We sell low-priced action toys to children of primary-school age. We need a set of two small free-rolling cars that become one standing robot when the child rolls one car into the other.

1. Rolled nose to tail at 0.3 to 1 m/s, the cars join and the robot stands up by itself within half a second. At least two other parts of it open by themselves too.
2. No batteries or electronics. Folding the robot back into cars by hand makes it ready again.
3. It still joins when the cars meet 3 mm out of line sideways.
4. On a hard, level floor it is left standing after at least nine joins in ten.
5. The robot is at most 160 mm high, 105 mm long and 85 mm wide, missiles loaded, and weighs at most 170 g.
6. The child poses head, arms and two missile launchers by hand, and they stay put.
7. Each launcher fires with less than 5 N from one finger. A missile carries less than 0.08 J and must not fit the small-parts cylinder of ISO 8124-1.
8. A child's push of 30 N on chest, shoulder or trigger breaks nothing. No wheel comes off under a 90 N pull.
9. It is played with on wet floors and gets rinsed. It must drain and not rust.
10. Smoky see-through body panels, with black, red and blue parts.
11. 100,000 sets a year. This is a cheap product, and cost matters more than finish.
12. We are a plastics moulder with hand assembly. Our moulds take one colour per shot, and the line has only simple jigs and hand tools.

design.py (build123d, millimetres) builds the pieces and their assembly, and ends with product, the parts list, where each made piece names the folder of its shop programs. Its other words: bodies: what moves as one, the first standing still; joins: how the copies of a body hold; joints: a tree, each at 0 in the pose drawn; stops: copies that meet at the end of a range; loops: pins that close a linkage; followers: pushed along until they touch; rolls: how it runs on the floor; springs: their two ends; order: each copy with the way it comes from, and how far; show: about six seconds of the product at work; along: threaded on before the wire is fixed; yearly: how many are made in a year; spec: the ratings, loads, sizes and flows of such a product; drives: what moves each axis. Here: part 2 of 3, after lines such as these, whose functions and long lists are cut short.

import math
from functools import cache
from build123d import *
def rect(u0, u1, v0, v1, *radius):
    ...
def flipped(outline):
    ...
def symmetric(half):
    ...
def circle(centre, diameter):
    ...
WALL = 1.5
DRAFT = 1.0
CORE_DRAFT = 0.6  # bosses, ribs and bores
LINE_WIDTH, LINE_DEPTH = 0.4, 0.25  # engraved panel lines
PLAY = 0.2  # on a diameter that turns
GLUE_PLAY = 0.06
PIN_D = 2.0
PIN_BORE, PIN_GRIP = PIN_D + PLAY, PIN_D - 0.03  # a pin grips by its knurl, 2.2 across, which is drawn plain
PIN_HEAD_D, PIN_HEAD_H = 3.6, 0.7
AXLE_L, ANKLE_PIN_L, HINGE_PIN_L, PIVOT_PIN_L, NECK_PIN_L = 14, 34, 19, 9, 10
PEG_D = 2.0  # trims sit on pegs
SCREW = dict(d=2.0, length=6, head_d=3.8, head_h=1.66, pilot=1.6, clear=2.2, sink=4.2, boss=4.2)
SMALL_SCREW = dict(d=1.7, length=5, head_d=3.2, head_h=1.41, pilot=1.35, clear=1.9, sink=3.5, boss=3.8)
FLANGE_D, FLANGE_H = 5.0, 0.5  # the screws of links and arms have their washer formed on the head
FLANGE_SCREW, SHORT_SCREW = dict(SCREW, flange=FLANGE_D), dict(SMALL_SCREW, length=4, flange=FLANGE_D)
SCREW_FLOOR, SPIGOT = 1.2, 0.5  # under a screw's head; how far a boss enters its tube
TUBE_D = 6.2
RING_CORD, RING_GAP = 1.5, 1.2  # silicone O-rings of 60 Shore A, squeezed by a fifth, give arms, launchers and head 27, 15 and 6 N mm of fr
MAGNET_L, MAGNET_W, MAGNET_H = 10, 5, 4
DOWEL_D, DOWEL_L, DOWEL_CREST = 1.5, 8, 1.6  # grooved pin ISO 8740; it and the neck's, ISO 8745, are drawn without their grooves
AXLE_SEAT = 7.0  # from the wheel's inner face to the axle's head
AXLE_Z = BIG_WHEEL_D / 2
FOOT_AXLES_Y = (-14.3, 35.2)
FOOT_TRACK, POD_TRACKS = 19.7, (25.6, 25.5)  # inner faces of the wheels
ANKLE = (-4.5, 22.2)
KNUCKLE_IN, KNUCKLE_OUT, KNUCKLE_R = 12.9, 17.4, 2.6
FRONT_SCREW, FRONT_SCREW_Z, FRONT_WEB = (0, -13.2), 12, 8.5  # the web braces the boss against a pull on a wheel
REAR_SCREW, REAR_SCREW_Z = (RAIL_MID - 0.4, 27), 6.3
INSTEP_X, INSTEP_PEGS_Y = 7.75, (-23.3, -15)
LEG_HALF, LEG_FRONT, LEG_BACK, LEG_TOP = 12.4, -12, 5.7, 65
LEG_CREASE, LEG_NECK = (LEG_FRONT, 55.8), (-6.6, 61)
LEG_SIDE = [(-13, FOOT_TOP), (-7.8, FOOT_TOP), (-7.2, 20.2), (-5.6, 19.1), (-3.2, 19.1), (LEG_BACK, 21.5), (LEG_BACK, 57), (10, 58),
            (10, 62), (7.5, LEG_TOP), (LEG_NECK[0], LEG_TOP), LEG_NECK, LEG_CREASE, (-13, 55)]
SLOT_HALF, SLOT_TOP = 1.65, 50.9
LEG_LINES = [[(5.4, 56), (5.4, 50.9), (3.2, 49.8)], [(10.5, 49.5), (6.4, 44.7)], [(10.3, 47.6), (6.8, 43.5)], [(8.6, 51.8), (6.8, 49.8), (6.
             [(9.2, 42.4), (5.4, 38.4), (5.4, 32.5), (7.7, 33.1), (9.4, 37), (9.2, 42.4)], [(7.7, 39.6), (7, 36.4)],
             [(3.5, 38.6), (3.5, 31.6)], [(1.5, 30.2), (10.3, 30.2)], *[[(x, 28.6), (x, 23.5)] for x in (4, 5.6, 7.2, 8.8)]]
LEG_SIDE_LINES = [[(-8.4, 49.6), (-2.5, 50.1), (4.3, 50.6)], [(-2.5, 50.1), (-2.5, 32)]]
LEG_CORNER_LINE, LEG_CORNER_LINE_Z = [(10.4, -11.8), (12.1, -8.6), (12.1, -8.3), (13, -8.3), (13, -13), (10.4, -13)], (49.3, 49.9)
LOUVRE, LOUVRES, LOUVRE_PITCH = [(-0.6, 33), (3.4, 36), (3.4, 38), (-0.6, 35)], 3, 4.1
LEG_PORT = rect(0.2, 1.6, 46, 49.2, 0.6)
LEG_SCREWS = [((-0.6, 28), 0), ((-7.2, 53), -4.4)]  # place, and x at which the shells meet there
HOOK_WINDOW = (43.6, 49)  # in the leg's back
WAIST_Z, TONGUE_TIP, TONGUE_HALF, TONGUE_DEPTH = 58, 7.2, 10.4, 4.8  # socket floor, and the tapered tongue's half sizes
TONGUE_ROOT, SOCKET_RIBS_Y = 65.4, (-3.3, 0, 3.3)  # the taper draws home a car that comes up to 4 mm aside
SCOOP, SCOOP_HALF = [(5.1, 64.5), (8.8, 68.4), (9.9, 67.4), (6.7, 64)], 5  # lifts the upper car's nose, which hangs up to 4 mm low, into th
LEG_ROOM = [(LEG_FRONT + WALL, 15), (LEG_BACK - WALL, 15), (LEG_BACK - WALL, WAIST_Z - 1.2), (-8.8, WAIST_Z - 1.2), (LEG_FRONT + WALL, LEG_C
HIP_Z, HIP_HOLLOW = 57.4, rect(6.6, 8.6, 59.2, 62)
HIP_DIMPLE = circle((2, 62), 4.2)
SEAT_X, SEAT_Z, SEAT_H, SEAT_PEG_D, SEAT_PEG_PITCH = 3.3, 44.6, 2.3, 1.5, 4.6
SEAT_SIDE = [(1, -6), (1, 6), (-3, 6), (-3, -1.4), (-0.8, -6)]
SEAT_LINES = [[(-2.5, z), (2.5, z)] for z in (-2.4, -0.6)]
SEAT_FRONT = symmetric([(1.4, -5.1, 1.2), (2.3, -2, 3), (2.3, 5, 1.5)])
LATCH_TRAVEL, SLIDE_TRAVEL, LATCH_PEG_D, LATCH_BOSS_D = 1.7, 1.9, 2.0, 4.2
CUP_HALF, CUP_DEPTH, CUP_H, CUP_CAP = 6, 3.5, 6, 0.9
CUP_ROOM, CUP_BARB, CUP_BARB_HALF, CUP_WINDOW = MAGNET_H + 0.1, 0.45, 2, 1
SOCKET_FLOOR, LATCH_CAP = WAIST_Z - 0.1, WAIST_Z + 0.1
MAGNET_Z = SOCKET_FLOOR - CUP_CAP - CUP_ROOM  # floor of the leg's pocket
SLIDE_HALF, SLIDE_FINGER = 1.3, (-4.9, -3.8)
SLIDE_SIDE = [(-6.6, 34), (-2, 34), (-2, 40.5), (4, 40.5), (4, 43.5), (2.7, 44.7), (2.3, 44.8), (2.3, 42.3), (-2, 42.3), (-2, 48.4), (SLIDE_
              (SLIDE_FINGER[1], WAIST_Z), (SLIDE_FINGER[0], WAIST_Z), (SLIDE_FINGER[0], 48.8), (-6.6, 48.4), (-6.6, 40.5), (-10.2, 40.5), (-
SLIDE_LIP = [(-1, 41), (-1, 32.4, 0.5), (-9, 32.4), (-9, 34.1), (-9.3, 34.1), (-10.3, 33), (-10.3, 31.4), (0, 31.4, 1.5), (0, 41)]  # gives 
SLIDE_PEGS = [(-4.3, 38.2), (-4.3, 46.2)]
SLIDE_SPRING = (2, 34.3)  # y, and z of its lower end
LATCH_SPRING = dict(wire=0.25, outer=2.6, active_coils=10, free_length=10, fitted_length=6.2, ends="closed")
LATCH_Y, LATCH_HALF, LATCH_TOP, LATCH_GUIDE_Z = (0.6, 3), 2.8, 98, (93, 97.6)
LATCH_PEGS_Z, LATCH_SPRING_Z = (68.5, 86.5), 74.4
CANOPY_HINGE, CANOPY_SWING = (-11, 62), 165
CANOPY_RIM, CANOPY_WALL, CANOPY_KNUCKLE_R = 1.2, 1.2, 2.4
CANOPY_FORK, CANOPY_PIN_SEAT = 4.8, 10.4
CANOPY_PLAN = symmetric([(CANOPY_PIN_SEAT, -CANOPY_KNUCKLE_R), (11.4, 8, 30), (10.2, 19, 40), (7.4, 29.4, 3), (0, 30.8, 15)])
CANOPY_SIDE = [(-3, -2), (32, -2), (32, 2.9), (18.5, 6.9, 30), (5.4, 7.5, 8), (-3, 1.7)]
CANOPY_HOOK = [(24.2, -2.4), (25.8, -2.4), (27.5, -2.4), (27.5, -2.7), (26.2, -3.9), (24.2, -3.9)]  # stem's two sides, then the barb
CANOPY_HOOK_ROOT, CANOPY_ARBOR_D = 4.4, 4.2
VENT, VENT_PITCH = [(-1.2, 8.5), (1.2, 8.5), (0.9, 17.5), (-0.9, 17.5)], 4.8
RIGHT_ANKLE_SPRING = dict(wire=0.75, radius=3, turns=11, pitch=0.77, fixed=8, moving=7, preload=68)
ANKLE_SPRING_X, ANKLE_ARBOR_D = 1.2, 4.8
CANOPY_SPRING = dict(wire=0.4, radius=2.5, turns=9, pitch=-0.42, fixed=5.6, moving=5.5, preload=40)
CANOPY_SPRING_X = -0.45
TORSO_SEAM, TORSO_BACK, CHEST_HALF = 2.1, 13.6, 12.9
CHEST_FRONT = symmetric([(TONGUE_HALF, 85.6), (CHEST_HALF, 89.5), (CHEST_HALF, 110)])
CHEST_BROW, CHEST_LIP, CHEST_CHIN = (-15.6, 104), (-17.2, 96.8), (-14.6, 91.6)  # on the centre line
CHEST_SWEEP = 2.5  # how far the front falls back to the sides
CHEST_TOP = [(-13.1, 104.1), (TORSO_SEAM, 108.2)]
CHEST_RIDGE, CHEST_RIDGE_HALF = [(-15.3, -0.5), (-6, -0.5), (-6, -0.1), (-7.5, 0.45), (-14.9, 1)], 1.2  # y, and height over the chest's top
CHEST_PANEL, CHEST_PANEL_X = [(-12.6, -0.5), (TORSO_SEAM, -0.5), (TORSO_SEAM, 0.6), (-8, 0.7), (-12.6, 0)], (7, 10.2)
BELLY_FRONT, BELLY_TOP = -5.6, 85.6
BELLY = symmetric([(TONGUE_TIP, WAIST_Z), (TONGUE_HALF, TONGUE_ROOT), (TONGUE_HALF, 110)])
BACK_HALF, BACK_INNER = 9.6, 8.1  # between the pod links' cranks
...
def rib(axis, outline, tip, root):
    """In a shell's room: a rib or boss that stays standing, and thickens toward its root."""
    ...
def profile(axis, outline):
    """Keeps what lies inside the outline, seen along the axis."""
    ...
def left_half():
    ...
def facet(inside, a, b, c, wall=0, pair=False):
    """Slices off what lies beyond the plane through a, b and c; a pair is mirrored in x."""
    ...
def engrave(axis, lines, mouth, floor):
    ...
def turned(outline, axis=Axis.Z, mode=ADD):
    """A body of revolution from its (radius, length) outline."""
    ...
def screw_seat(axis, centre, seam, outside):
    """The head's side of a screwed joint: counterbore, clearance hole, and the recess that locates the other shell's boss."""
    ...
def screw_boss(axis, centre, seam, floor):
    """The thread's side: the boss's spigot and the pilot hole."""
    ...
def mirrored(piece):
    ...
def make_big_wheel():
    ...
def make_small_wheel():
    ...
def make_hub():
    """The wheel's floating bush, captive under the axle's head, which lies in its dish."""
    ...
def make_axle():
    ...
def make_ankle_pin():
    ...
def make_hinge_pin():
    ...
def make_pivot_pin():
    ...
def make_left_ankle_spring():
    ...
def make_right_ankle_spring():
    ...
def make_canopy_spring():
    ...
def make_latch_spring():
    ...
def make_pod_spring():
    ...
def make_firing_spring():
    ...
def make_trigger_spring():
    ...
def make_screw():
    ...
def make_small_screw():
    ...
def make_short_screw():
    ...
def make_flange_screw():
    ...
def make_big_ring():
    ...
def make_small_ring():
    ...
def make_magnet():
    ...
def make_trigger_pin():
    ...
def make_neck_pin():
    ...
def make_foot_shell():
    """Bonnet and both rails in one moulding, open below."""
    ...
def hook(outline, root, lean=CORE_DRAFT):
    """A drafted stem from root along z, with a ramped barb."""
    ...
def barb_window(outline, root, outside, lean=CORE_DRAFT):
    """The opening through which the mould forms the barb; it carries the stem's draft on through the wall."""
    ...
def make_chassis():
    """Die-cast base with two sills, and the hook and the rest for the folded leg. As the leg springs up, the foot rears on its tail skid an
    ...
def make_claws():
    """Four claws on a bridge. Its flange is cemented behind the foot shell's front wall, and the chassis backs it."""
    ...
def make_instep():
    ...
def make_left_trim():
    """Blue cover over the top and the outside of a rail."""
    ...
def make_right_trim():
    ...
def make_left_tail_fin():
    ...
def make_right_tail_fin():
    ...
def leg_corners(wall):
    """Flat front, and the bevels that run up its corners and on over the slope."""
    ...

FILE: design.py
def leg_shell(screwed):
    """The left half; the screwed one is mirrored into the right half."""
    inner = LEG_HALF - WALL
    spring_y, spring_z = SLIDE_SPRING
    magnet_end, magnet_side = MAGNET_L / 2 + 0.1, MAGNET_W / 2 + 0.1
    with BuildPart() as part:
        pad("x", LEG_SIDE, 0, LEG_HALF)
        leg_corners(0)
        pad("x", rect(LEG_NECK[0], 0, HIP_Z, LEG_TOP), 0, LEG_HALF)  # full width round the socket
        pad("x", circle(ANKLE, 5), LEG_HALF, KNUCKLE_IN - 0.15, 0)
        with BuildPart(mode=CUT):
            pad("x", LEG_ROOM, 0, inner, CORE_DRAFT)
            leg_corners(WALL - 0.01)
            rib("x", circle(ANKLE, ANKLE_ARBOR_D), 0.3, LEG_HALF)  # bearing, and arbor of the ankle spring
            wire_y = ANKLE[0] - RIGHT_ANKLE_SPRING["radius"] - RIGHT_ANKLE_SPRING["wire"] / 2
            rib("x", rect(LEG_FRONT, wire_y - 0.1, ANKLE[1] + 5.2, ANKLE[1] + 7.2), SLOT_HALF, LEG_HALF)  # the spring's leg bears here
            rib("x", rect(0.8, LEG_BACK, spring_z - 1.2, spring_z), 0, LEG_HALF)  # seat and guide of the slide's spring
            rib("x", rect(spring_y - 0.5, LEG_BACK, spring_z - 0.5, spring_z + LATCH_SPRING["fitted_length"] + SLIDE_TRAVEL), SLIDE_HALF + 0.2, LEG_HALF)
            rib("x", rect(-magnet_side - 1, LEG_BACK, MAGNET_Z - 1, WAIST_Z), 0, LEG_HALF)  # box of the magnet
            if screwed:  # ties the upper screw's tube to that box
                (y, z), seam = LEG_SCREWS[1]
                rib("x", rect(y, 0, z - 1.6, WAIST_Z), -seam, LEG_HALF)
            for centre in SLIDE_PEGS:
                rib("x", circle(centre, LATCH_BOSS_D), SLIDE_HALF + 0.15, LEG_HALF)
            for centre, seam in LEG_SCREWS:
                rib("x", circle(centre, TUBE_D if screwed else SCREW["boss"]), -seam if screwed else 0, LEG_HALF)
        # Socket for the upper car's tongue, with a lead-in all round and sloping ribs on which its flanks seat
        deep, wide, over = TONGUE_DEPTH + PLAY, TONGUE_HALF + 0.15, LEG_TOP + 0.2
        socket = [(-deep, SOCKET_FLOOR), (deep, SOCKET_FLOOR), (deep, LEG_TOP - 0.6), (deep + 0.8, over), (-deep - 0.8, over), (-deep, LEG_TOP - 0.6)]
        pocket("x", socket, 0, wide)
        with BuildPart():
            for y in SOCKET_RIBS_Y:
                pad("x", rect(y - 0.6, y + 0.6, HIP_Z, LEG_TOP - 0.4), inner, TONGUE_TIP - 1, CORE_DRAFT)
            facet((inner, 0, WAIST_Z), (TONGUE_TIP + 0.1, 0, WAIST_Z), (TONGUE_TIP + 0.1, 1, WAIST_Z), (TONGUE_HALF + 0.1, 0, TONGUE_ROOT))
        pocket("y", [(wide - 1.3, LEG_TOP - 2), (wide + 0.9, over), (wide - 1.3, over)], PLAY - deep, deep - PLAY, 0)
        pad("x", SCOOP, 0, SCOOP_HALF)
        pocket("x", rect(SLIDE_FINGER[0] - 0.1, SLIDE_FINGER[1] + 0.2, WAIST_Z - 2, WAIST_Z + 1), 0, SLIDE_HALF + 0.2, 0)
        pocket("x", rect(-magnet_side, magnet_side, MAGNET_Z, MAGNET_Z + CUP_ROOM), 0, inner, 0.5)
        pad("x", rect(-0.5, 0.5, MAGNET_Z - 0.3, MAGNET_Z + CUP_ROOM + 0.3), magnet_end, inner + 0.3, -CORE_DRAFT)
        pocket("x", HIP_HOLLOW, 0, inner)
        pocket("x", rect(LEG_FRONT - 1, LEG_FRONT + WALL + 0.1, 15, SLOT_TOP), 0, SLOT_HALF, 0)
        pocket("x", rect(LEG_BACK - WALL - 0.1, LEG_BACK + 1, *HOOK_WINDOW), 0, SLOT_HALF, 0)  # the chassis hook enters here
        pocket("x", circle(ANKLE, PIN_BORE - 0.05), KNUCKLE_IN, 0, -CORE_DRAFT)
        for step in (-1, 1):
            hole("y", (SEAT_X, SEAT_Z + step * SEAT_PEG_PITCH / 2), SEAT_PEG_D + GLUE_PLAY, LEG_FRONT, LEG_FRONT + WALL + 0.3)
        engrave("y", LEG_LINES, LEG_FRONT - 1, LEG_FRONT + LINE_DEPTH)
        engrave("x", LEG_SIDE_LINES, LEG_HALF, LEG_HALF - LINE_DEPTH)
        pocket("z", LEG_CORNER_LINE, *LEG_CORNER_LINE_Z, 0)
        for k in range(LOUVRES):
            pocket("x", [(y, z + k * LOUVRE_PITCH) for y, z in LOUVRE], LEG_HALF, LEG_HALF - 0.4, 0)
        pocket("x", LEG_PORT, LEG_HALF, LEG_HALF - 0.5, 0)
        if screwed:
            for centre, seam in LEG_SCREWS:
                screw_seat("x", centre, -seam, LEG_HALF)
            for centre in SLIDE_PEGS:
                pocket("x", circle(centre, LATCH_PEG_D + 0.15), 0, 6)
            pocket("x", HIP_DIMPLE, LEG_HALF, LEG_HALF - 0.7, 0)
            wire_y = CANOPY_HINGE[0] + CANOPY_SPRING["radius"] + CANOPY_SPRING["wire"] / 2
            pocket("x", rect(wire_y - 1, wire_y + 0.02, WAIST_Z - 2, CANOPY_HINGE[1]), 0, 1.3, 0)  # anchors the canopy spring's fixed leg
        else:
            for centre, seam in LEG_SCREWS:
                if seam:
                    pad("x", circle(centre, SCREW["boss"]), 0, seam, CORE_DRAFT)
                screw_boss("x", centre, seam, seam + 6)
            for centre in SLIDE_PEGS:
                pad("x", circle(centre, LATCH_PEG_D), SLIDE_HALF + 0.15, -SLIDE_HALF - 1.6, CORE_DRAFT)
            (y, z), r = CANOPY_HINGE, CANOPY_KNUCKLE_R
            root = LEG_NECK[0] + 0.6
            knuckle = [(y - r, z - r, r - 0.1), (y + 0.6, z - r - 0.1), (y + 1.8, z - 4.2), (root, z - 1), (root, z + 0.6), (y + 1.6, z + r - 0.2, 1.5), (y - r, z + r, r - 0.1)]
            pad("x", knuckle, 0, CANOPY_FORK - 0.2)
            pad("x", circle(CANOPY_HINGE, CANOPY_ARBOR_D), 0, 0.2 - CANOPY_FORK, CORE_DRAFT)  # arbor of the canopy spring
            for side in (1, -1):
                pocket("x", circle(CANOPY_HINGE, PIN_BORE - 0.05), 0, side * CANOPY_FORK, -CORE_DRAFT)
    return part.part


def make_left_leg_shell():
    return leg_shell(screwed=False)


def make_right_leg_shell():
    return mirrored(leg_shell(screwed=True))


def make_seat():
    """Knee knob of the robot, and a seat under the closed canopy."""
    with BuildPart() as part:
        pad("y", SEAT_FRONT, 0, -SEAT_H, 4)
        chamfer(part.edges().group_by(Axis.Y)[0], 0.55)
        profile("x", SEAT_SIDE)
        engrave("y", SEAT_LINES, -3, LINE_DEPTH - SEAT_H)
        for step in (-1, 1):
            pad("y", circle((0, step * SEAT_PEG_PITCH / 2), SEAT_PEG_D), 0, WALL, 0)
    return part.part


def make_release_slide():
    """Its rear lip holds the chassis hook, its springy front lip the canopy's. The other car's tongue presses its finger, or a fingernail its knob, and both let go."""
    with BuildPart() as part:
        for outline in (SLIDE_SIDE, SLIDE_LIP):
            pad("x", outline, -SLIDE_HALF, SLIDE_HALF, 0)
        r = LATCH_PEG_D / 2
        for y, z in SLIDE_PEGS:
            pocket("x", rect(y - r - 0.1, y + r + 0.1, z - r - SLIDE_TRAVEL, z + r), -SLIDE_HALF, SLIDE_HALF, 0)
    return part.part


def canopy_form(wall):
    with BuildPart() as form:
        pad("z", inset(CANOPY_PLAN, wall), CANOPY_RIM, 8, 12)
        profile("x", inset(CANOPY_SIDE, wall))
        facet((0, 15, 2), (6.8, 5, 7.5), (5.6, 19, 6.9), (10.4, 5, 4.6), wall, pair=True)
    return form.part


def make_canopy():
    r = CANOPY_KNUCKLE_R
    with BuildPart() as part:
        add(canopy_form(0))
        with BuildPart(mode=CUT):
            add(canopy_form(CANOPY_WALL))
            for side in (1, -1):
                rib("z", rect(side * CANOPY_FORK, side * 13, -r - 1, r), CANOPY_RIM, 8)
            # The spring's moving leg bears on this pad
            lean, reach = math.radians(180 - CANOPY_SWING), CANOPY_SPRING["radius"] + CANOPY_SPRING["wire"] / 2
            face = [(u, (reach + u * math.sin(lean)) / math.cos(lean)) for u in (3.6, 6.4)]
            pocket("x", [*face, (6.5, 9), (3.5, 9)], -CANOPY_FORK - 0.1, CANOPY_FORK + 0.1, 0)
        for side in (1, -1):
            pad("x", [(-r, CANOPY_RIM), (-r, -r, r - 0.05), (r, -r, r - 0.05), (r, CANOPY_RIM)], side * CANOPY_FORK, side * CANOPY_PIN_SEAT, 0)
        pocket("z", rect(-CANOPY_FORK, CANOPY_FORK, -4, 1.6), -3, 8, 0)
        hole("x", (0, 0), PIN_GRIP, -13, 13)
        hole("x", (0, 0), PIN_HEAD_D + 0.2, 13, CANOPY_PIN_SEAT)
        for step in (-1, 0, 1):
            pocket("z", [(x + step * VENT_PITCH, u) for x, u in VENT], 8, 2, 0)
        hook(CANOPY_HOOK, CANOPY_HOOK_ROOT)
        barb_window(CANOPY_HOOK, CANOPY_HOOK_ROOT, 8)
    return part.part


# ---- Upper car: torso
def chest_form(wall):
    inside = (0, -5, 97)
    swept = lambda y, z: (CHEST_HALF, y + CHEST_SWEEP, z)
    with BuildPart() as form:
        pad("y", inset(CHEST_FRONT, wall), TORSO_SEAM, -19, CORE_DRAFT)
        facet(inside, (0, *CHEST_TOP[0]), (1, *CHEST_TOP[0]), (0, *CHEST_TOP[1]), wall)
        facet(inside, (0, *CHEST_BROW), swept(*CHEST_BROW), (0, *CHEST_LIP), wall, pair=True)
        facet(inside, (0, *CHEST_LIP), swept(*CHEST_LIP), (0, *CHEST_CHIN), wall, pair=True)
        facet(inside, (0, -13.2, CHEST_CHIN[1]), (1, -13.2, CHEST_CHIN[1]), (0, BELLY_FRONT, BELLY_TOP), wall)
    return form.part


def make_chest():
    """Front shell of the torso; the belly runs out into the tongue that enters the leg."""
    anchor_y, anchor_z = POD_SPRING_ANCHOR
    with BuildPart() as part:
        pad("y", BELLY, TORSO_SEAM, BELLY_FRONT, CORE_DRAFT)
        profile("x", BELLY_SIDE)
        add(chest_form(0))
        # Centre ridge, and a raised panel each side of it
        (y0, z0), (y1, z1) = CHEST_TOP
        top = lambda y, up: (y, z0 + (y - y0) * (z1 - z0) / (y1 - y0) + up)
        pad("x", [top(*corner) for corner in CHEST_RIDGE], -CHEST_RIDGE_HALF, CHEST_RIDGE_HALF, 0)
        for side in (1, -1):
            pad("x", [top(*corner) for corner in CHEST_PANEL], *[side * x for x in CHEST_PANEL_X], 0)
        with BuildPart(mode=CUT):
            add(chest_form(WALL))
            with BuildPart():
                pad("y", BELLY_ROOM, TORSO_SEAM, -CUP_DEPTH - PLAY, CORE_DRAFT)
                profile("y", rect(-20, 20, 0, 90))
            rib("y", rect(-CHEST_HALF, CHEST_HALF, 84, GRILLE[1][1] + 1.2), GRILLE_FLOOR + 1.2, -20)
            for side in (1, -1):
                rib("y", rect(side * (LAMP[0][0] - 1.2), side * CHEST_HALF, GRILLE[1][1], 102), LAMP_FLOOR + 1.2, -20)
                rib("y", rect(side * BACK_INNER, side * BACK_HALF, 87, 110), TORSO_SEAM, -18)  # inner walls, which meet the back's
                rib("y", rect(side * 9, side * CHEST_HALF, 85.5, 89), TORSO_SEAM, -18)
            for x, z in TORSO_SCREWS:  # bosses, tied to the side walls
                rib("y", circle((x, z), SCREW["boss"]), TORSO_SEAM, -18)
                rib("y", rect(x, math.copysign(9.2, x), z - 1.7, z + 1.7), TORSO_SEAM, -18)
            for z in LATCH_PEGS_Z:
                rib("y", circle((0, z), LATCH_BOSS_D), LATCH_Y[0] - 0.1, -18)
            rib("y", rect(-1.2, 1.2, LATCH_SPRING_Z - 1.2, LATCH_SPRING_Z + 6), LATCH_Y[0] - 0.2, -6)
            for span, bore in ((ANCHOR_RIB, PIN_D), ((-9, -CHEST_HALF), PIN_HEAD_D + PLAY)):  # these two carry the spring's pin
                rib("y", rect(*span, anchor_z - bore / 2 - ANCHOR_WALL, anchor_z + bore / 2 + ANCHOR_WALL), anchor_y + 3, -18)
            rib("y", rect(-0.6, 0.6, *LATCH_GUIDE_Z), LATCH_Y[0] - 0.1, -18)  # backs the latch against the tooth
        for y, z in LINK_PIVOTS:  # fingers, in whose saddles the pod links are laid
            for side in (1, -1):
                pad("y", rect(side * BACK_INNER, side * (BACK_HALF - 0.1), z - SADDLE_HALF, z + SADDLE_HALF), TORSO_SEAM, y - SADDLE_END, CORE_DRAFT)
            hole("x", (y, z), LINK_SHAFT_D + PLAY, -BACK_HALF, BACK_HALF)
        for centre in TORSO_SCREWS:
            screw_boss("y", centre, TORSO_SEAM, -3.8)
        for z in LATCH_PEGS_Z:
            pad("y", circle((0, z), LATCH_PEG_D), LATCH_Y[0] - 0.1, LATCH_Y[1] + 1.2, CORE_DRAFT)
        pad("y", rect(-1.2, 1.2, LATCH_SPRING_Z - 1.2, LATCH_SPRING_Z), LATCH_Y[0] - 0.2, LATCH_Y[1], 0)  # seat of the latch spring
        for side in (1, -1):  # room for the upper link's cranks
            pocket("y", rect(side * BACK_HALF, side * (CHEST_HALF + 1), LINK_PIVOTS[1][1] - 3, 110), TORSO_SEAM, TORSO_SEAM - 0.7, 0)
        pocket("y", GRILLE, GRILLE_FLOOR, -19, -DRAFT)
        for lamp in (LAMP, flipped(LAMP)):
            pocket("y", inset(lamp, -0.03), LAMP_FLOOR, -19, -CORE_DRAFT)
        for side in (1, -1):
            hole("y", (side * WING_PEG[0], WING_PEG[1]), PEG_D + GLUE_PLAY, BELLY_FRONT, -3)
        hole("x", POD_SPRING_ANCHOR, PIN_GRIP, -14, PIVOT_PIN_L - ANCHOR_SEAT + 0.4)
        hole("x", POD_SPRING_ANCHOR, PIN_BORE, -14, LINK_LUG_X)
        hole("x", POD_SPRING_ANCHOR, PIN_HEAD_D + 0.2, -14, -ANCHOR_SEAT)
    return part.part

def make_back():
    """Rear shell of the torso, with the head's stalk and the rests of the pods."""
    (neck_y, neck_z), (ledge_under, ledge) = NECK, LEDGE_Z
    rest_top, rest_out = POD_BOTTOM + 0.1, POD_IN + REST_W
    with BuildPart() as part:
        pad("y", symmetric([*BELLY[:2], (TONGUE_HALF, ledge - 1), (BACK_HALF, ledge - 1), (BACK_HALF, 110)]), TORSO_SEAM, TORSO_BACK, CORE_DRAFT)
        profile("x", BACK_SIDE)
        with BuildPart():
            pad("y", rect(-NECK_HALF, NECK_HALF, 107.5, neck_z + NECK_R + 1), TORSO_SEAM, neck_y + NECK_R, CORE_DRAFT)
            profile("x", [(TORSO_SEAM, 107), (neck_y + NECK_R, 107), (neck_y + NECK_R, neck_z + NECK_R, NECK_R - 0.05), (TORSO_SEAM, neck_z + NECK_R, NECK_R - 0.05)])
        for side in (1, -1):
            with BuildPart():  # collar
                pad("y", rect(side * COLLAR_IN, side * BACK_HALF, 107.5, COLLAR_SIDE[2][1]), TORSO_SEAM, TORSO_BACK, CORE_DRAFT)
                profile("x", COLLAR_SIDE)
            rest = [(9, ledge_under), (rest_out - 1, ledge_under), (rest_out, ledge_under + 1), (rest_out, rest_top), (POD_IN, rest_top), (POD_IN, ledge), (9, ledge)]
            pad("y", [(side * x, z) for x, z in rest], TORSO_SEAM, TORSO_BACK, CORE_DRAFT)
        with BuildPart(mode=CUT):
            pad("y", BELLY_ROOM, TORSO_SEAM, TORSO_BACK - WALL, CORE_DRAFT)
            profile("x", BACK_ROOM)
            for centre in TORSO_SCREWS:
                rib("y", circle(centre, TUBE_D), TORSO_SEAM, 14)
            for z in LATCH_PEGS_Z:
                rib("y", circle((0, z), LATCH_BOSS_D), LATCH_Y[1] + 0.1, 14)
            rib("y", rect(-0.6, 0.6, LATCH_SPRING_Z - 1, LATCH_SPRING_Z + 6), LATCH_Y[1] + 0.2, 14)
            y, z = LINK_PIVOTS[1]
            rib("y", rect(-0.6, 0.6, z - 1.2, 108), y + (LINK_SHAFT_D + PLAY) / 2, 14)  # backs the upper shaft against the latch
        for centre in TORSO_SCREWS:
            screw_seat("y", centre, TORSO_SEAM, TORSO_BACK)
        for z in LATCH_PEGS_Z:
            hole("y", (0, z), LATCH_PEG_D + 0.1, LATCH_Y[1], LATCH_Y[1] + 1.5)
        r, wide = (LINK_SHAFT_D + PLAY) / 2, SADDLE_HALF + 0.05
        for y, z in LINK_PIVOTS:
            half = [(1, wide + 0.1), (y - SADDLE_END + 0.1, wide), (y - 0.5, r), (y + r, r - 0.04, r - 0.07)]
            slot = [(u, z - v, *rest) for u, v, *rest in half] + [(u, z + v, *rest) for u, v, *rest in reversed(half)]
            for side in (1, -1):
                pocket("x", slot, side * (BACK_INNER - 0.5), side * LINK_IN, 0)
        hole("x", NECK, PIN_BORE, -3, 3)
        hole("x", NECK, NECK_RING_D, -3, NECK_RING_DEPTH - NECK_HALF)
    return part.part


@cache
def make_left_lamp():
    with BuildPart() as part:
        pad("y", LAMP, LAMP_FLOOR, -18, CORE_DRAFT)
        facet((0, 0, 97), (0, *CHEST_BROW), (CHEST_HALF, CHEST_BROW[0] + CHEST_SWEEP, CHEST_BROW[1]), (0, *CHEST_LIP), -0.25)
    return part.part


def make_right_lamp():
    return mirrored(make_left_lamp())


def make_nose_wing():
    """The upper car's front wing, across the robot's belly."""
    with BuildPart() as part:
        pad("y", WING_FRONT, BELLY_FRONT, BELLY_FRONT - WALL, 10)
        for side in (1, -1):
            pad("y", circle((side * WING_PEG[0], WING_PEG[1]), PEG_D), BELLY_FRONT, BELLY_FRONT + WALL, 0)
    return part.part


def magnet_cup():
    """The magnet goes in from the back, bowing the thin cap, and snaps behind a barb."""
    roof, floor = LATCH_CAP + CUP_CAP, LATCH_CAP + CUP_CAP + CUP_ROOM
    half, back = MAGNET_L / 2 + 0.1, MAGNET_W / 2 + 0.1
    pad_both("y", rect(-CUP_HALF, CUP_HALF, LATCH_CAP, LATCH_CAP + CUP_H), 0, -CUP_DEPTH, CUP_DEPTH, CORE_DRAFT)
    pocket("y", rect(-half, half, roof, floor), -MAGNET_W / 2, CUP_DEPTH, -CORE_DRAFT)
    root, tip = floor + 0.1, floor - CUP_BARB
    pad("x", [(back, root), (back, tip), (back + 0.2, tip), (CUP_DEPTH, root)], -CUP_BARB_HALF, CUP_BARB_HALF, 0)
    pocket("y", rect(-CUP_BARB_HALF, CUP_BARB_HALF, root - CUP_WINDOW, root), back, -CUP_DEPTH, 0)  # the mould forms the barb through this


def make_pod_latch():
    """Its upper end stands in front of the upper link's tooth and keeps the pods folded."""
    r = LATCH_PEG_D / 2
    with BuildPart() as part:
        pad("y", rect(-LATCH_HALF, LATCH_HALF, WAIST_Z + CUP_H - 0.2, LATCH_TOP), *LATCH_Y, 0)
        facet((0, 2, 90), (0, LATCH_Y[0], LATCH_TOP - 1.4), (1, LATCH_Y[0], LATCH_TOP - 1.4), (0, LATCH_Y[1] - 0.6, LATCH_TOP))
        magnet_cup()
        for z in LATCH_PEGS_Z:
            pocket("y", rect(-r - 0.1, r + 0.1, z - r - LATCH_TRAVEL, z + r), *LATCH_Y, 0)
        pocket("y", rect(-1.45, 1.45, LATCH_SPRING_Z - 1.5 - LATCH_TRAVEL, LATCH_SPRING_Z + LATCH_SPRING["fitted_length"]), *LATCH_Y, 0)
    return part.part


def make_pod_link():
    """A shaft with a crank at each end, a tooth for the latch and an eye for the spring."""
    r = LINK_W / 2
    with BuildPart() as part:
        pad("x", circle((0, 0), LINK_SHAFT_D), -LINK_IN, LINK_IN, 0)
        for side in (1, -1):
            with BuildSketch(Plane.YZ.offset(side * LINK_IN)):
                SlotCenterPoint((LINK_L / 2, 0), (LINK_L, 0), LINK_W)
            extrude(amount=side * (LINK_OUT - LINK_IN))
            pad("x", circle((LINK_L, 0), LINK_JOURNAL_D), side * LINK_OUT, side * LINK_END, 0)
            hole("x", (LINK_L, 0), SCREW["pilot"], side * LINK_END, side * LINK_IN)
        pad("z", rect(-3, 3, -LINK_TOOTH, 0), -1.4, 1.4, 0)
        pad("z", [(LINK_LUG_X - 1.5, 0), (LINK_LUG_X - 1.5, -LINK_LUG, 1.2), (LINK_LUG_X + 1.5, -LINK_LUG, 1.2), (LINK_LUG_X + 1.5, 0)], -0.6, 0.6, 0)
        hole("z", (LINK_LUG_X, -LINK_EYE), LINK_EYE_D, -1, 1)
    return part.part


def make_head():
    y, z = NECK
    with BuildPart() as part:
        pad("z", HEAD_PLAN, BROW_Z, 107, 3)
        profile("x", HEAD_SIDE)
        loft([sketch(across("z", level), [(u * size, CROWN_Y + (v - CROWN_Y) * size, r * size) for u, v, r in HEAD_PLAN]) for level, size in HELMET])
        # Jaw: the cheeks fall back to leave a mouth guard and a chin
        for side in (1, -1):
            pocket("y", [(side * x, z) for x, z in CHEEK], -0.8, -7, -CORE_DRAFT)
        engrave("y", MOUTH_LINES, -7, -3.9)
        # Crest and horn, the two brow ridges, and the side spikes
        with BuildPart():
            pad("z", HORN_PLAN, BROW_Z, 128, 2)
            profile("x", HORN_SIDE)
        for side in (1, -1):
            with BuildPart():
                pad("z", [(side * u, v) for u, v in BROW_RIDGE_PLAN], BROW_Z, 124, 2)
                profile("x", BROW_RIDGE_SIDE)
            with BuildPart():
                pad("z", [(side * u, v) for u, v in SPIKE_PLAN], BROW_Z, BROW_Z + 1.4, 10)
            pad("z", [(side * u, v) for u, v in EAR_PLAN], BROW_Z, EAR_BOTTOM, 3)
        # Slot for the stalk: its front and its roof are the stops
        pocket("z", HEAD_HOLLOW, 107, HEAD_HOLLOW_TOP, DRAFT)
        pocket("z", rect(-NECK_HALF - 0.15, NECK_HALF + 0.15, y - NECK_R - 0.1, 14), HEAD_HOLLOW_TOP - 1, z + NECK_R + 0.05, CORE_DRAFT)
        pocket("z", rect(-NECK_HALF - 0.15, NECK_HALF + 0.15, y, 14), HEAD_HOLLOW_TOP - 1, 107, -CORE_DRAFT)
        pocket("y", FACE_FRONT, FACE_FLOOR, -7, -CORE_DRAFT)
        hole("x", NECK, NECK_GRIP, -8, NECK_PIN_L / 2)
    return part.part


def make_mask():
    with BuildPart() as part:
        pad("y", inset(FACE_FRONT, 0.03), FACE_FLOOR, -6, CORE_DRAFT)
        profile("z", FACE_PLAN)
        for side in (1, -1):
            pocket("y", [(side * x, z) for x, z in EYE], -6, -1, 0)
    return part.part


# ---- Upper car: pods and arms
LINK_PINS = [(y + LINK_L, z) for y, z in LINK_PIVOTS]


def pod_half_form(outer, wall):
    inside = (POD_SEAM, 15, 110)
    face = POD_OUT - wall if outer else POD_IN + wall
    with BuildPart() as form:
        pad("x", inset(POD_SIDE, wall), POD_SEAM, face)
        if outer:
            facet(inside, (POD_OUT, 23.5, 96), (POD_OUT, 31, 107), (21, 33.4, 96), wall)
        else:
            facet(inside, (POD_IN, POD_FRONT + 0.6, 0), (POD_IN, POD_FRONT + 0.6, 1), (POD_IN + 0.6, POD_FRONT, 0), wall)
    return form.part


def launcher_slot(way, play):
    """Half of the slot for the launcher's post; its floor and its end are the stops. A shallow channel runs on down the front."""
    (y, z), cheek = GUN_PIVOT, POD_SEAM + way * (GUN_POST_HALF + play)
    pocket("x", rect(0, y + GUN_POST_R, z - GUN_POST_R, 130), POD_SEAM, cheek, 0)
    pocket("x", rect(0, POD_FRONT + LINE_DEPTH, CHANNEL_END, z - GUN_POST_R - POD_WALL), POD_SEAM, cheek, 0)


def cheek_outline():
    y, z = GUN_PIVOT
    back, under, lining = y + GUN_POST_R + POD_WALL, z - GUN_POST_R - POD_WALL, POD_FRONT + POD_WALL + 0.3
    return [(0, CHANNEL_END - 1), (lining, CHANNEL_END - 1), (lining, under), (back, under), (back, 130), (0, 130)]


@cache
def make_left_pod_inner():
    with BuildPart() as part:
        add(pod_half_form(False, 0))
        with BuildPart(mode=CUT):
            add(pod_half_form(False, POD_WALL))
            rib("x", cheek_outline(), POD_SEAM, POD_IN)
            for centre in POD_SCREWS:
                rib("x", circle(centre, TUBE_D), POD_SEAM, POD_IN)
            for centre in LINK_PINS:
                rib("x", circle(centre, 6.6), LINK_END - 0.15, POD_IN)
        launcher_slot(-1, PLAY)
        for centre in POD_SCREWS:
            screw_seat("x", centre, POD_SEAM, POD_IN)
        for centre in LINK_PINS:
            hole("x", centre, LINK_JOURNAL_D + PLAY, POD_IN, LINK_END)
        hole("x", GUN_PIVOT, PIN_BORE, POD_IN, POD_SEAM)
        hole("x", GUN_PIVOT, PIN_D + 2 * (RING_CORD + PLAY), POD_SEAM, POD_SEAM - GUN_POST_HALF - RING_GAP)
        engrave("x", POD_LINES, POD_IN, POD_IN + LINE_DEPTH)
    return part.part


@cache
def make_left_pod_outer():
    """Outer shell; its plate hangs down beside the arm and carries the shoulder and the small wheel."""
    with BuildPart() as part:
        add(pod_half_form(True, 0))
        pad("x", PLATE_SIDE, PLATE_IN, PLATE_OUT, 0)
        pad("x", rect(6.4, 21.5, POD_BOTTOM - 0.2, 97), PLATE_IN, POD_SEAM)
        pad("x", PLATE_RIM, PLATE_OUT, PLATE_RAISED, 8)
        pad("x", PLATE_PANEL, PLATE_OUT, PLATE_RAISED, 30)
        pad("x", POD_PANEL, POD_OUT, 25, 30)
        pad("x", circle(POD_AXLES[0], AXLE_BOSS_D), POD_SEAM, POD_OUT)
        pad("x", POD_LUG, POD_LUG_X, POD_OUT)
        with BuildPart(mode=CUT):
            add(pod_half_form(True, POD_WALL))
            rib("x", circle(POD_AXLES[0], AXLE_BOSS_D + 0.1), POD_SEAM, POD_OUT)
            rib("x", cheek_outline(), POD_SEAM, POD_OUT)
            for centre in POD_SCREWS:
                rib("x", circle(centre, SCREW["boss"]), POD_SEAM, POD_OUT)
            for centre in LINK_PINS:  # tubes that lead the links' screws in
                rib("x", circle(centre, FLANGE_D + 2.2), POD_SEAM, POD_OUT)
        launcher_slot(1, 0)
        for z in POD_RUNGS_Z:
            pocket("x", rect(0, POD_FRONT + LINE_DEPTH + 0.05, z - 0.25, z + 0.25), POD_SEAM, POD_OUT, -CORE_DRAFT)
        pocket("x", rect(0, FIN_SEAM + 0.1, FIN_LIP_Z - 0.1, 130), POD_SEAM, POD_OUT, -CORE_DRAFT)
        pad("x", circle(POD_AXLES[1], 4.6), PLATE_IN, POD_SEAM, CORE_DRAFT)
        for centre, track in zip(POD_AXLES, POD_TRACKS):
            pad("x", circle(centre, 5.8), POD_OUT, track - 0.15, 10)
            hole("x", centre, PIN_GRIP, track, track + AXLE_SEAT - AXLE_L - 0.3)
            hole("x", centre, PIN_BORE, track, track - 1)  # lead-in
        for centre in POD_SCREWS:
            screw_boss("x", centre, POD_SEAM, POD_OUT - POD_WALL)
        pad("x", circle(SHOULDER, SPIGOT_D), PLATE_IN, SHOULDER_SEAT, CORE_DRAFT)
        pilot("x", SHOULDER, SMALL_SCREW, SHOULDER_SEAT, PLATE_IN)
        hole("x", GUN_PIVOT, PIN_GRIP, POD_SEAM, POD_IN + PIVOT_PIN_L + 0.4)
        for centre in LINK_PINS:
            pocket("x", circle(centre, FLANGE_D + 0.3), POD_SEAM, POD_OUT + 1, -CORE_DRAFT)
        for z in FIN_PEGS_Z:
            hole("x", (FIN_SEAM, z), PEG_D + GLUE_PLAY, POD_OUT, POD_OUT - WALL - 0.1)
    return part.part


def make_right_pod_inner():
    return mirrored(make_left_pod_inner())


def make_right_pod_outer():
    return mirrored(make_left_pod_outer())


@cache
def make_left_shoulder_fin():
    with BuildPart() as part:
        pad_both("y", FIN_FRONT, FIN_SEAM, 4, 15, CORE_DRAFT)
        profile("x", FIN_SIDE)
        facet((27, 9, 116), (30.2, 4.4, 116), (29.8, 5.4, 126), (31.4, 5.8, 116))
        pad("y", FIN_WING, FIN_SEAM, 7.3, 12)
        pad("y", rect(FIN_LIP_X, POD_OUT + 1, FIN_LIP_Z, 126.1), FIN_SEAM, 5.3, CORE_DRAFT)
        with BuildPart():  # exhaust pipe
            pad("z", PIPE_PLAN, *PIPE_Z, 0)
            pocket("z", rect(26, 26.4, 6, FIN_SEAM - 1.9 + LINE_DEPTH), 95, 107.6, 0)
        pocket("y", FIN_HOLLOW, 15, 7, DRAFT)
        for z in FIN_PEGS_Z:
            pad("x", circle((FIN_SEAM, z), PEG_D), POD_OUT + 0.5, POD_OUT - WALL, 0)
        for z in FIN_VENTS_Z:
            pocket("y", rect(25.9, 32, z - 0.4, z + 0.4), 4, 5.6, 0)
        engrave("y", FIN_LINES, 4, 5.7)
        engrave("y", WING_LINES, 7, 7.3 + LINE_DEPTH)
    return part.part


def make_right_shoulder_fin():
    return mirrored(make_left_shoulder_fin())


@cache
def make_left_upper_arm():
    with BuildPart() as part:
        pad("x", UPPER_ARM_SIDE, ARM_IN, ARM_OUT)
        facet((18, 6, 85), (20, 0.9, 91.4), (21, -0.2, 84.2), (ARM_OUT, 4, 91.4))
        pocket("x", circle(ELBOW, 2 * ELBOW_R + 0.5), ARM_LAP, ARM_OUT, -CORE_DRAFT)
        pad("x", circle(ELBOW, 2 * ELBOW_R), ARM_IN, ARM_LAP)
        pocket("x", UPPER_ARM_HOLLOW, ARM_IN, ARM_OUT - 2.4)
        # Each friction joint: the O-ring presses the arm along its spigot, against the screw's flange in the counterbore
        hole("x", SHOULDER, RING_POCKET_D, ARM_OUT, PLATE_IN - ARM_RING_GAP)
        for centre, seat in ((SHOULDER, SHOULDER_SEAT), (ELBOW, ELBOW_SEAT)):
            pocket("x", circle(centre, SPIGOT_D + PLAY), seat, ARM_OUT, -CORE_DRAFT)
            hole("x", centre, FLANGE_D + PLAY, ARM_IN, seat + ARM_FLOAT)
    return part.part


@cache
def make_left_forearm():
    with BuildPart() as part:
        pad("x", FOREARM_SIDE, FIST_IN, ARM_OUT)
        inside = (18, -5, 72)
        facet(inside, (20.4, *FOREARM_SIDE[3]), (20.4, *FOREARM_SIDE[4]), (ARM_OUT, -8, 70))
        facet(inside, (20.6, *FOREARM_SIDE[0]), (19.8, *FOREARM_SIDE[2]), (ARM_OUT, -3, 76.8))
        pocket("x", circle(ELBOW, 2 * ELBOW_R + 0.5), ARM_LAP + 0.2, FIST_IN, -CORE_DRAFT)
        pad("x", circle(ELBOW, 2 * ELBOW_R), ARM_LAP + 0.2, ARM_OUT)
        hole("x", ELBOW, RING_POCKET_D, ARM_LAP + 0.2, ARM_LAP + ARM_RING_GAP)
        pad("x", circle(ELBOW, SPIGOT_D), ARM_LAP + ARM_RING_GAP, ELBOW_SEAT, 0)
        pilot("x", ELBOW, SHORT_SCREW, ELBOW_SEAT, ARM_OUT - 0.9)
        pad("x", THUMB, FIST_IN, THUMB_OUT, 3)
        pocket("x", FOREARM_HOLLOW, FIST_IN, 18.8)
        # Fingers, and the wrist
        pocket("x", THUMB_NOTCH, FIST_IN, THUMB_OUT, 0)
        (y0, z0), (y1, z1) = FOREARM_SIDE[3:5]
        for k in range(1, FINGERS):
            y, z = y0 + (y1 - y0) * k / FINGERS, z0 + (z1 - z0) * k / FINGERS
            pocket("x", [(y + 0.55, z + 0.25), (y - 1, z + 0.3), (y - 0.4, z - 1)], ARM_OUT, FIST_IN)
        pocket("x", WRIST_NOTCH, ARM_OUT, FIST_IN)
        engrave("x", WRIST_LINES, ARM_OUT, ARM_OUT - LINE_DEPTH)
    return part.part


def make_right_upper_arm():
    return mirrored(make_left_upper_arm())


def make_right_forearm():
    return mirrored(make_left_forearm())


# ---- Upper car: launchers
POST = (GUN_PIVOT[0] - MUZZLE[1], GUN_PIVOT[1] - MUZZLE[2])
CHAMBER = (SHAFT_L - STROKE, SHAFT_L + PLUNGER_L + FIRING_SPRING["fitted_length"])


@cache
def launcher_half(outer):
    """Drawn on the +x side; the outer half takes the trigger, the inner one the screws' heads."""
    (y, z), r = POST, GUN_POST_R
    with BuildPart() as part:
        turned(BARREL, Axis.Y)
        left_half()
        front, back, top, crown = SIGHT[0] - SIGHT_D / 2, SIGHT[0] + SIGHT_D / 2, SIGHT[1] + SIGHT_D / 2, SIGHT_D / 2 - 0.1
        pad("x", [(front, 2), (back, 2), (back, top, crown), (front, top, crown)], 0, SIGHT_HALF)
        pad("x", rect(y - r, y + 6, z + 6, -2), 0, 3)
        eye = r - 0.3  # turns clear of the slot, on which the straight flanks stop
        pad("x", [(y - r, z + 6.5), (y - r, z + 2.5), (y - eye, z - eye, eye), (y + eye, z - eye, eye), (y + r, z + 2.5), (y + r, z + 6.5)], 0, GUN_POST_HALF, 0)
        for side in (1, -1):  # tail fins, each on a deck that reaches the parting
            pad("x", [(u, side * v) for u, v in GUN_DECK], 0, GUN_FIN_X[0])
            pad("x", [(u, side * v) for u, v in GUN_FIN], *GUN_FIN_X)
        if outer:
            pad("x", TRIGGER_FRAME, 2, 5.6)
            pad("x", rect(TRIGGER_PIVOT[1] - 2.6, TRIGGER_PIVOT[1] + 2.6, -3.9, 3.9), 5.6, 6.9, 0)
            pad("z", GUN_SIDE_FIN, -0.6, 0.6, 0)
            pad("x", circle(GUN_SCREWS[1], SMALL_SCREW["boss"] + 0.6), 0, GUN_BOSS_X)
            pocket("x", circle(SIGHT, SIGHT_D - 2), SIGHT_HALF, SIGHT_HALF - 0.6, 30)
            pocket("x", rect(9.3, 31.4, -TRIGGER_HALF - 0.12, TRIGGER_HALF + 0.12), TRIGGER_FLOOR, 8, -CORE_DRAFT)
            pocket("x", rect(9.3, 12.1, -TRIGGER_HALF - 0.12, TRIGGER_HALF + 0.12), TRIGGER_FLOOR, 0, -CORE_DRAFT)
            hole("z", TRIGGER_PIVOT, DOWEL_D - 0.02, -6, 6)
            pilot("x", GUN_SCREWS[0], SMALL_SCREW, 0, SIGHT_HALF)
            pilot("x", GUN_SCREWS[1], SMALL_SCREW, 0, GUN_BOSS_X + 1)
        else:
            for centre in GUN_SCREWS:
                pocket("x", circle(centre, SMALL_SCREW["sink"]), GUN_SCREW_SEAT, 8, -CORE_DRAFT)
                hole("x", centre, SMALL_SCREW["clear"], 0, 8)
            for u in GUN_VENTS_Y:
                pocket("x", [(u, -2), (u + 1, -2), (u + 2.6, 2), (u + 1.6, 2)], 8, 4.2, 0)
        bore, chamber, flat = (SHAFT_D + BORE_PLAY) / 2, (PLUNGER_D + BORE_PLAY) / 2, SHAFT_FLAT + BORE_PLAY / 2
        with BuildPart(mode=CUT):
            turned([(0, 0), (bore + 0.5, 0), (bore, 0.6), (bore, CHAMBER[0]), (chamber, CHAMBER[0]), (chamber, CHAMBER[1]), (0, CHAMBER[1])], Axis.Y)
            if not outer:  # key for the missile's flat, with a lead-in
                pocket("z", [(bore + 0.1, 1.5), (flat, 4), (flat, CHAMBER[0] - 1), (bore + 0.1, CHAMBER[0] - 0.5)], -bore, bore, 0)
        hole("x", POST, PIN_BORE, 0, GUN_POST_HALF)
        for centre in GUN_PEGS:
            if outer:
                hole("x", centre, PEG_D + 0.1, 0, 1.9)
            else:
                pad("x", circle(centre, PEG_D), 0, -1.6, 0)
    return part.part


def make_left_launcher_outer():
    return launcher_half(True)


def make_left_launcher_inner():
    return mirrored(launcher_half(False))


def make_right_launcher_outer():
    return mirrored(launcher_half(True))


def make_right_launcher_inner():
    return launcher_half(False)


def make_trigger():
    with BuildPart() as part:
        pad("z", TRIGGER_PLAN, -TRIGGER_HALF, TRIGGER_HALF, 0)
        pad("z", TRIGGER_TOOTH, -TOOTH_HALF, TOOTH_HALF, 0)
        pad("z", circle(TRIGGER_PIVOT, 3.4), -TRIGGER_HALF, TRIGGER_HALF, 0)
        hole("z", TRIGGER_PIVOT, DOWEL_CREST + 0.15, -3, 3)
        hole("x", (TRIGGER_SPRING_Y, 0), TRIGGER_SPRING["outer"] + 0.2, TRIGGER_FLOOR, TRIGGER_FLOOR + TRIGGER_SPRING["fitted_length"])
    return part.part


def make_plunger():
    """Keeps the firing spring captive in the barrel."""
    r, top = PLUNGER_PILOT_D / 2, PLUNGER_L + PLUNGER_PILOT_L
    with BuildPart() as part:
        turned([(0, 0), (PLUNGER_D / 2, 0), (PLUNGER_D / 2, PLUNGER_L), (r, PLUNGER_L), (r - 0.15, top), (0, top)])
    return part.part


def make_missile():
    r, s = MISSILE_D / 2, SHAFT_D / 2
    with BuildPart() as part:
        turned([(0, -MISSILE_L), (2, -MISSILE_L, 2), (r, -19, 25), (r, MISSILE_HEEL), (s, MISSILE_HEEL), (s, SHAFT_L - 2), (1, SHAFT_L), (0, SHAFT_L)], Axis.Y)
        pocket("z", NOTCH, -s, s, 0)
        pocket("z", [(-s, 0.5), (-SHAFT_FLAT, 1.5), (-SHAFT_FLAT, SHAFT_L), (-s, SHAFT_L)], -s, s, 0)
        for side in (1, -1):
            pad("x", [(y, side * z) for y, z in MISSILE_FIN], -0.65, 0.65, 0)
            pocket("x", rect(-15, -1.5, side * 0.5, side * 2.1), -4, 0.8)
        pocket("x", MISSILE_HOLLOW, -4, 0.6)
        pad("z", MISSILE_OUTER_FIN, -0.65, 0.65, 0)
        pad("z", MISSILE_INNER_FIN, -0.45, 0.45, 0)
    return part.part


# ---- Places
def toward(point, way):
    """Puts a piece's origin at the point, with its z axis along way."""
    return Plane(point, z_dir=way).location


def outward(side, x, centre):
    return toward((side * x, *centre), (side, 0, 0))


def inward(side, x, centre):
    return toward((side * x, *centre), (-side, 0, 0))


SIDES = (1, -1)
WHEEL_PLACES = [(side, FOOT_TRACK, (y, AXLE_Z)) for y in FOOT_AXLES_Y for side in SIDES] + [(side, x, centre) for x, centre in zip(POD_TRACKS, POD_AXLES) for side in SIDES]
GUNS = [Pos(side * MUZZLE[0], *MUZZLE[1:]) for side in SIDES]
ROLLED = [gun * Rot(0, turn, 0) for gun, turn in zip(GUNS, (0, 180))]  # missile and trigger serve both sides, turned over
CANOPY_PLACE = Pos(0, *CANOPY_HINGE) * Rot(270 - CANOPY_SWING, 0, 0) * Rot(0, 180, 0)
ANKLE_SPRINGS = [Plane((side * ANKLE_SPRING_X, *ANKLE), x_dir=(0, -1, 0), z_dir=(-1, 0, 0)).location for side in SIDES]
CANOPY_SPRING_PLACE = Plane((CANOPY_SPRING_X, *CANOPY_HINGE), x_dir=(0, 1, 0), z_dir=(1, 0, 0)).location
POD_SPRING_PLACE = toward((LINK_LUG_X, POD_SPRING_ANCHOR[0] - (PIN_D + POD_SPRING["wire"]) / 2, POD_SPRING_ANCHOR[1]), (0, 1, 0))
LATCH_SPRINGS = [Pos(0, *SLIDE_SPRING), Pos(0, sum(LATCH_Y) / 2, LATCH_SPRING_Z)]
TRIGGER_SPRING_PLACE = toward((TRIGGER_FLOOR, TRIGGER_SPRING_Y, 0), (1, 0, 0))
FIRING_SPRING_PLACE = toward((0, SHAFT_L + PLUNGER_L, 0), (0, 1, 0))
HEAD_SEAT = SPIGOT + SCREW_FLOOR  # from a seam to the screw's head

if __name__ == "__main__":
    big_wheel, small_wheel, hub, axle, screw, small_screw = make_big_wheel(), make_small_wheel(), make_hub(), make_axle(), make_screw(), make_small_screw()
    instep, seat, link = make_instep(), make_seat(), make_pod_link()
    magnet, flange_screw, short_screw, big_ring, small_ring = make_magnet(), make_flange_screw(), make_short_screw(), make_big_ring(), make_small_ring()
    pivot_pin, trigger_pin, missile, trigger, plunger = make_pivot_pin(), make_trigger_pin(), make_missile(), make_trigger(), make_plunger()
    latch_spring, firing_spring, trigger_spring = make_latch_spring(), make_firing_spring(), make_trigger_spring()
    assembly = Compound(children=[
        make_chassis(),  # Chassis-1
        make_foot_shell(),  # Foot shell-1
        make_claws(),  # Claws-1
        *[Pos(side * INSTEP_X, 0, 0) * instep for side in SIDES],  # Instep
        make_left_trim(),  # Left trim-1
        make_right_trim(),  # Right trim-1
        make_left_tail_fin(),  # Left tail fin-1
        make_right_tail_fin(),  # Right tail fin-1
        *[outward(*place) * big_wheel for place in WHEEL_PLACES[:6]],  # Big wheel
        *[outward(*place) * small_wheel for place in WHEEL_PLACES[6:]],  # Small wheel
        *[outward(*place) * hub for place in WHEEL_PLACES],  # Hub
        *[outward(side, x + AXLE_SEAT + 0.1, centre) * axle for side, x, centre in WHEEL_PLACES],  # Axle
        outward(1, KNUCKLE_OUT, ANKLE) * make_ankle_pin(),  # Ankle pin-1
        ANKLE_SPRINGS[0] * make_left_ankle_spring(),  # Left ankle spring-1
        ANKLE_SPRINGS[1] * make_right_ankle_spring(),  # Right ankle spring-1
        make_left_leg_shell(),  # Left leg shell-1
        make_right_leg_shell(),  # Right leg shell-1
        *[Pos(side * SEAT_X, LEG_FRONT, SEAT_Z) * seat for side in SIDES],  # Seat
        make_release_slide(),  # Release slide-1
        LATCH_SPRINGS[0] * latch_spring,  # Latch spring-1
        Pos(0, 0, MAGNET_Z + (CUP_ROOM - MAGNET_H) / 2) * magnet,  # Magnet-1
        CANOPY_PLACE * make_canopy(),  # Canopy-1
        CANOPY_SPRING_PLACE * make_canopy_spring(),  # Canopy spring-1
        outward(-1, CANOPY_PIN_SEAT, CANOPY_HINGE) * make_hinge_pin(),  # Hinge pin-1
        make_chest(),  # Chest-1
        make_back(),  # Back-1
        make_left_lamp(),  # Left lamp-1
        make_right_lamp(),  # Right lamp-1
        make_nose_wing(),  # Nose wing-1
        make_pod_latch(),  # Pod latch-1
        LATCH_SPRINGS[1] * latch_spring,  # Latch spring-2
        Pos(0, 0, LATCH_CAP + CUP_CAP) * magnet,  # Magnet-2
        *[Pos(0, *pivot) * Rot(0, turn, 0) * link for pivot, turn in zip(LINK_PIVOTS, (0, 180))],  # Pod link
        POD_SPRING_PLACE * make_pod_spring(),  # Pod spring-1
        make_head(),  # Head-1
        make_mask(),  # Mask-1
        inward(-1, NECK_PIN_L / 2, NECK) * make_neck_pin(),  # Neck pin-1
        make_left_pod_inner(),  # Left pod inner-1
        make_left_pod_outer(),  # Left pod outer-1
        make_right_pod_inner(),  # Right pod inner-1
        make_right_pod_outer(),  # Right pod outer-1
        make_left_shoulder_fin(),  # Left shoulder fin-1
        make_right_shoulder_fin(),  # Right shoulder fin-1
        make_left_upper_arm(),  # Left upper arm-1
        make_right_upper_arm(),  # Right upper arm-1
        make_left_forearm(),  # Left forearm-1
        make_right_forearm(),  # Right forearm-1
        GUNS[0] * make_left_launcher_outer(),  # Left launcher outer-1
        GUNS[0] * make_left_launcher_inner(),  # Left launcher inner-1
        GUNS[1] * make_right_launcher_outer(),  # Right launcher outer-1
        GUNS[1] * make_right_launcher_inner(),  # Right launcher inner-1
        *[place * missile for place in ROLLED],  # Missile
        *[place * trigger for place in ROLLED],  # Trigger
        *[place * Pos(*TRIGGER_PIVOT, -DOWEL_L / 2) * trigger_pin for place in ROLLED],  # Trigger pin
        *[place * TRIGGER_SPRING_PLACE * trigger_spring for place in ROLLED],  # Trigger spring
        *[gun * toward((0, SHAFT_L, 0), (0, 1, 0)) * plunger for gun in GUNS],  # Plunger
        *[gun * FIRING_SPRING_PLACE * firing_spring for gun in GUNS],  # Firing spring
        *[inward(side, POD_IN, GUN_PIVOT) * pivot_pin for side in SIDES],  # Pivot pin
        outward(-1, ANCHOR_SEAT, POD_SPRING_ANCHOR) * pivot_pin,  # Pivot pin-3
        toward((*FRONT_SCREW, FRONT_SCREW_Z - HEAD_SEAT), (0, 0, -1)) * screw,  # Screw-1
        *[toward((side * REAR_SCREW[0], REAR_SCREW[1], REAR_SCREW_Z), (0, 0, -1)) * screw for side in SIDES],  # Screw
        *[outward(-1, HEAD_SEAT - seam, centre) * screw for centre, seam in LEG_SCREWS],  # Screw
        *[toward((x, TORSO_SEAM + HEAD_SEAT, z), (0, 1, 0)) * screw for x, z in TORSO_SCREWS],  # Screw
        *[inward(side, POD_SEAM - HEAD_SEAT, centre) * screw for centre in POD_SCREWS for side in SIDES],  # Screw
        *[gun * toward((-side * GUN_SCREW_SEAT, *centre), (-side, 0, 0)) * small_screw for centre in GUN_SCREWS for side, gun in zip(SIDES, GUNS)],  # Small screw
        *[outward(side, LINK_END, centre) * flange_screw for centre in LINK_PINS for side in SIDES],  # Flange screw
        *[inward(side, seat, centre) * short_screw for seat, centre in ((SHOULDER_SEAT, SHOULDER), (ELBOW_SEAT, ELBOW)) for side in SIDES],  # Short screw
        *[outward(side, PLATE_IN - ARM_RING_GAP / 2, SHOULDER) * big_ring for side in SIDES],  # Big ring
        *[outward(side, ARM_LAP + ARM_RING_GAP / 2, ELBOW) * big_ring for side in SIDES],  # Big ring
        *[outward(side, POD_SEAM - GUN_POST_HALF - RING_GAP / 2, GUN_PIVOT) * small_ring for side in SIDES],  # Small ring
        outward(-1, NECK_HALF - NECK_RING_DEPTH + RING_CORD / 2, NECK) * small_ring,  # Small ring-3
    ])

# ---- The product
BLACK, RED, BLUE = "#2a2a2c plastic", "#e0262e plastic", "#2f86d8 plastic"
SMOKE = "#565658 translucent plastic"  # moulded in the transparent grade of ABS (MABS), with a deep smoke tint
X, Y, Z = [1, 0, 0], [0, 1, 0], [0, 0, 1]
FRONT, BELOW, RIGHT = [0, -1, 0], [0, 0, -1], [-1, 0, 0]
HANDS = [("Left", "left", 1, 1), ("Right", "right", -1, 2)]  # in the names of pieces and of joints, side, number of the copy
WHEELS = [f"Big wheel-{k}" for k in range(1, 7)] + ["Small wheel-1", "Small wheel-2"]
WHEEL_JOINTS = [f"{hand} {place} wheel" for place in ("front", "rear", "shoulder", "elbow") for _, hand, _, _ in HANDS]
WHEEL_CARRIERS = ["foot"] * 4 + ["left pod", "right pod"] * 2
RUN_UP, HAND = 30, 30  # mm between the cars; newtons
ARMS_STOWED = {"left shoulder": 35, "right shoulder": 35}
TUCKED = {**ARMS_STOWED, "left launcher": 90, "right launcher": 90, "head": -90}  # set by hand
FOLDED = {**TUCKED, "pods": 90}


def made(material, finish, *names):
    return {name: {"folder": name.lower().replace(" ", "_"), "material": material, "finish": finish} for name in names}


def tapping_thread(d, length, **_):
    return {"male": True, "d": d, "pitch": -0.45 * d, "from": [0, 0, 0], "to": [0, 0, -length]}


def both(*names):
    return [f"{side} {name}" for name in names for side in ("Left", "Right")]


def copies(name, *numbers):
    return [f"{name}-{number}" for number in numbers]


def at(place, *point):
    return list((place * Pos(*point)).position)


def hinge(name, on, moves, centre, x=0, **more):
    return {"name": name, "type": "hinge", "on": on, "moves": moves, "at": [x, *centre], "axis": X, **more}


def slide(name, on, moves, point, axis, travel, **more):
    return {"name": name, "type": "slide", "on": on, "moves": moves, "at": point, "axis": axis, "range": travel, **more}


def stop(joint, value, *pair):
    return {"joint": joint, "at": value, "between": list(pair)}


def put(way, travel, *names):
    return {"put": list(names), "from": way, "travel": travel}


def group(name, first, *steps):
    return {"group": name, "steps": [{"put": [first]}, *steps] if isinstance(first, str) else [*first, *steps]}


def spring_tips(place, radius, turns, pitch, fixed, moving, **_):
    way = Vector(0, 2 * math.pi * radius, pitch).normalized()
    return at(place, *(Vector(radius, 0, 0) - way * fixed)), at(place, *(Vector(radius, 0, turns * pitch) + way * moving))


def spring(copy, bodies, ends):
    return {"copy": copy, "from": [bodies[0], list(ends[0])], "to": [bodies[1], list(ends[1])]}


def coil_ends(place, fitted_length, **_):
    return at(place, 0, 0, 0), at(place, 0, 0, fitted_length)


def wheel_steps(k):
    out = [WHEEL_PLACES[k - 1][0], 0, 0]
    return [group(f"wheel {k}", WHEELS[k - 1], put(out, 12, f"Hub-{k}"), put(out, 18, f"Axle-{k}")), put(out, 15, f"@wheel {k}")]
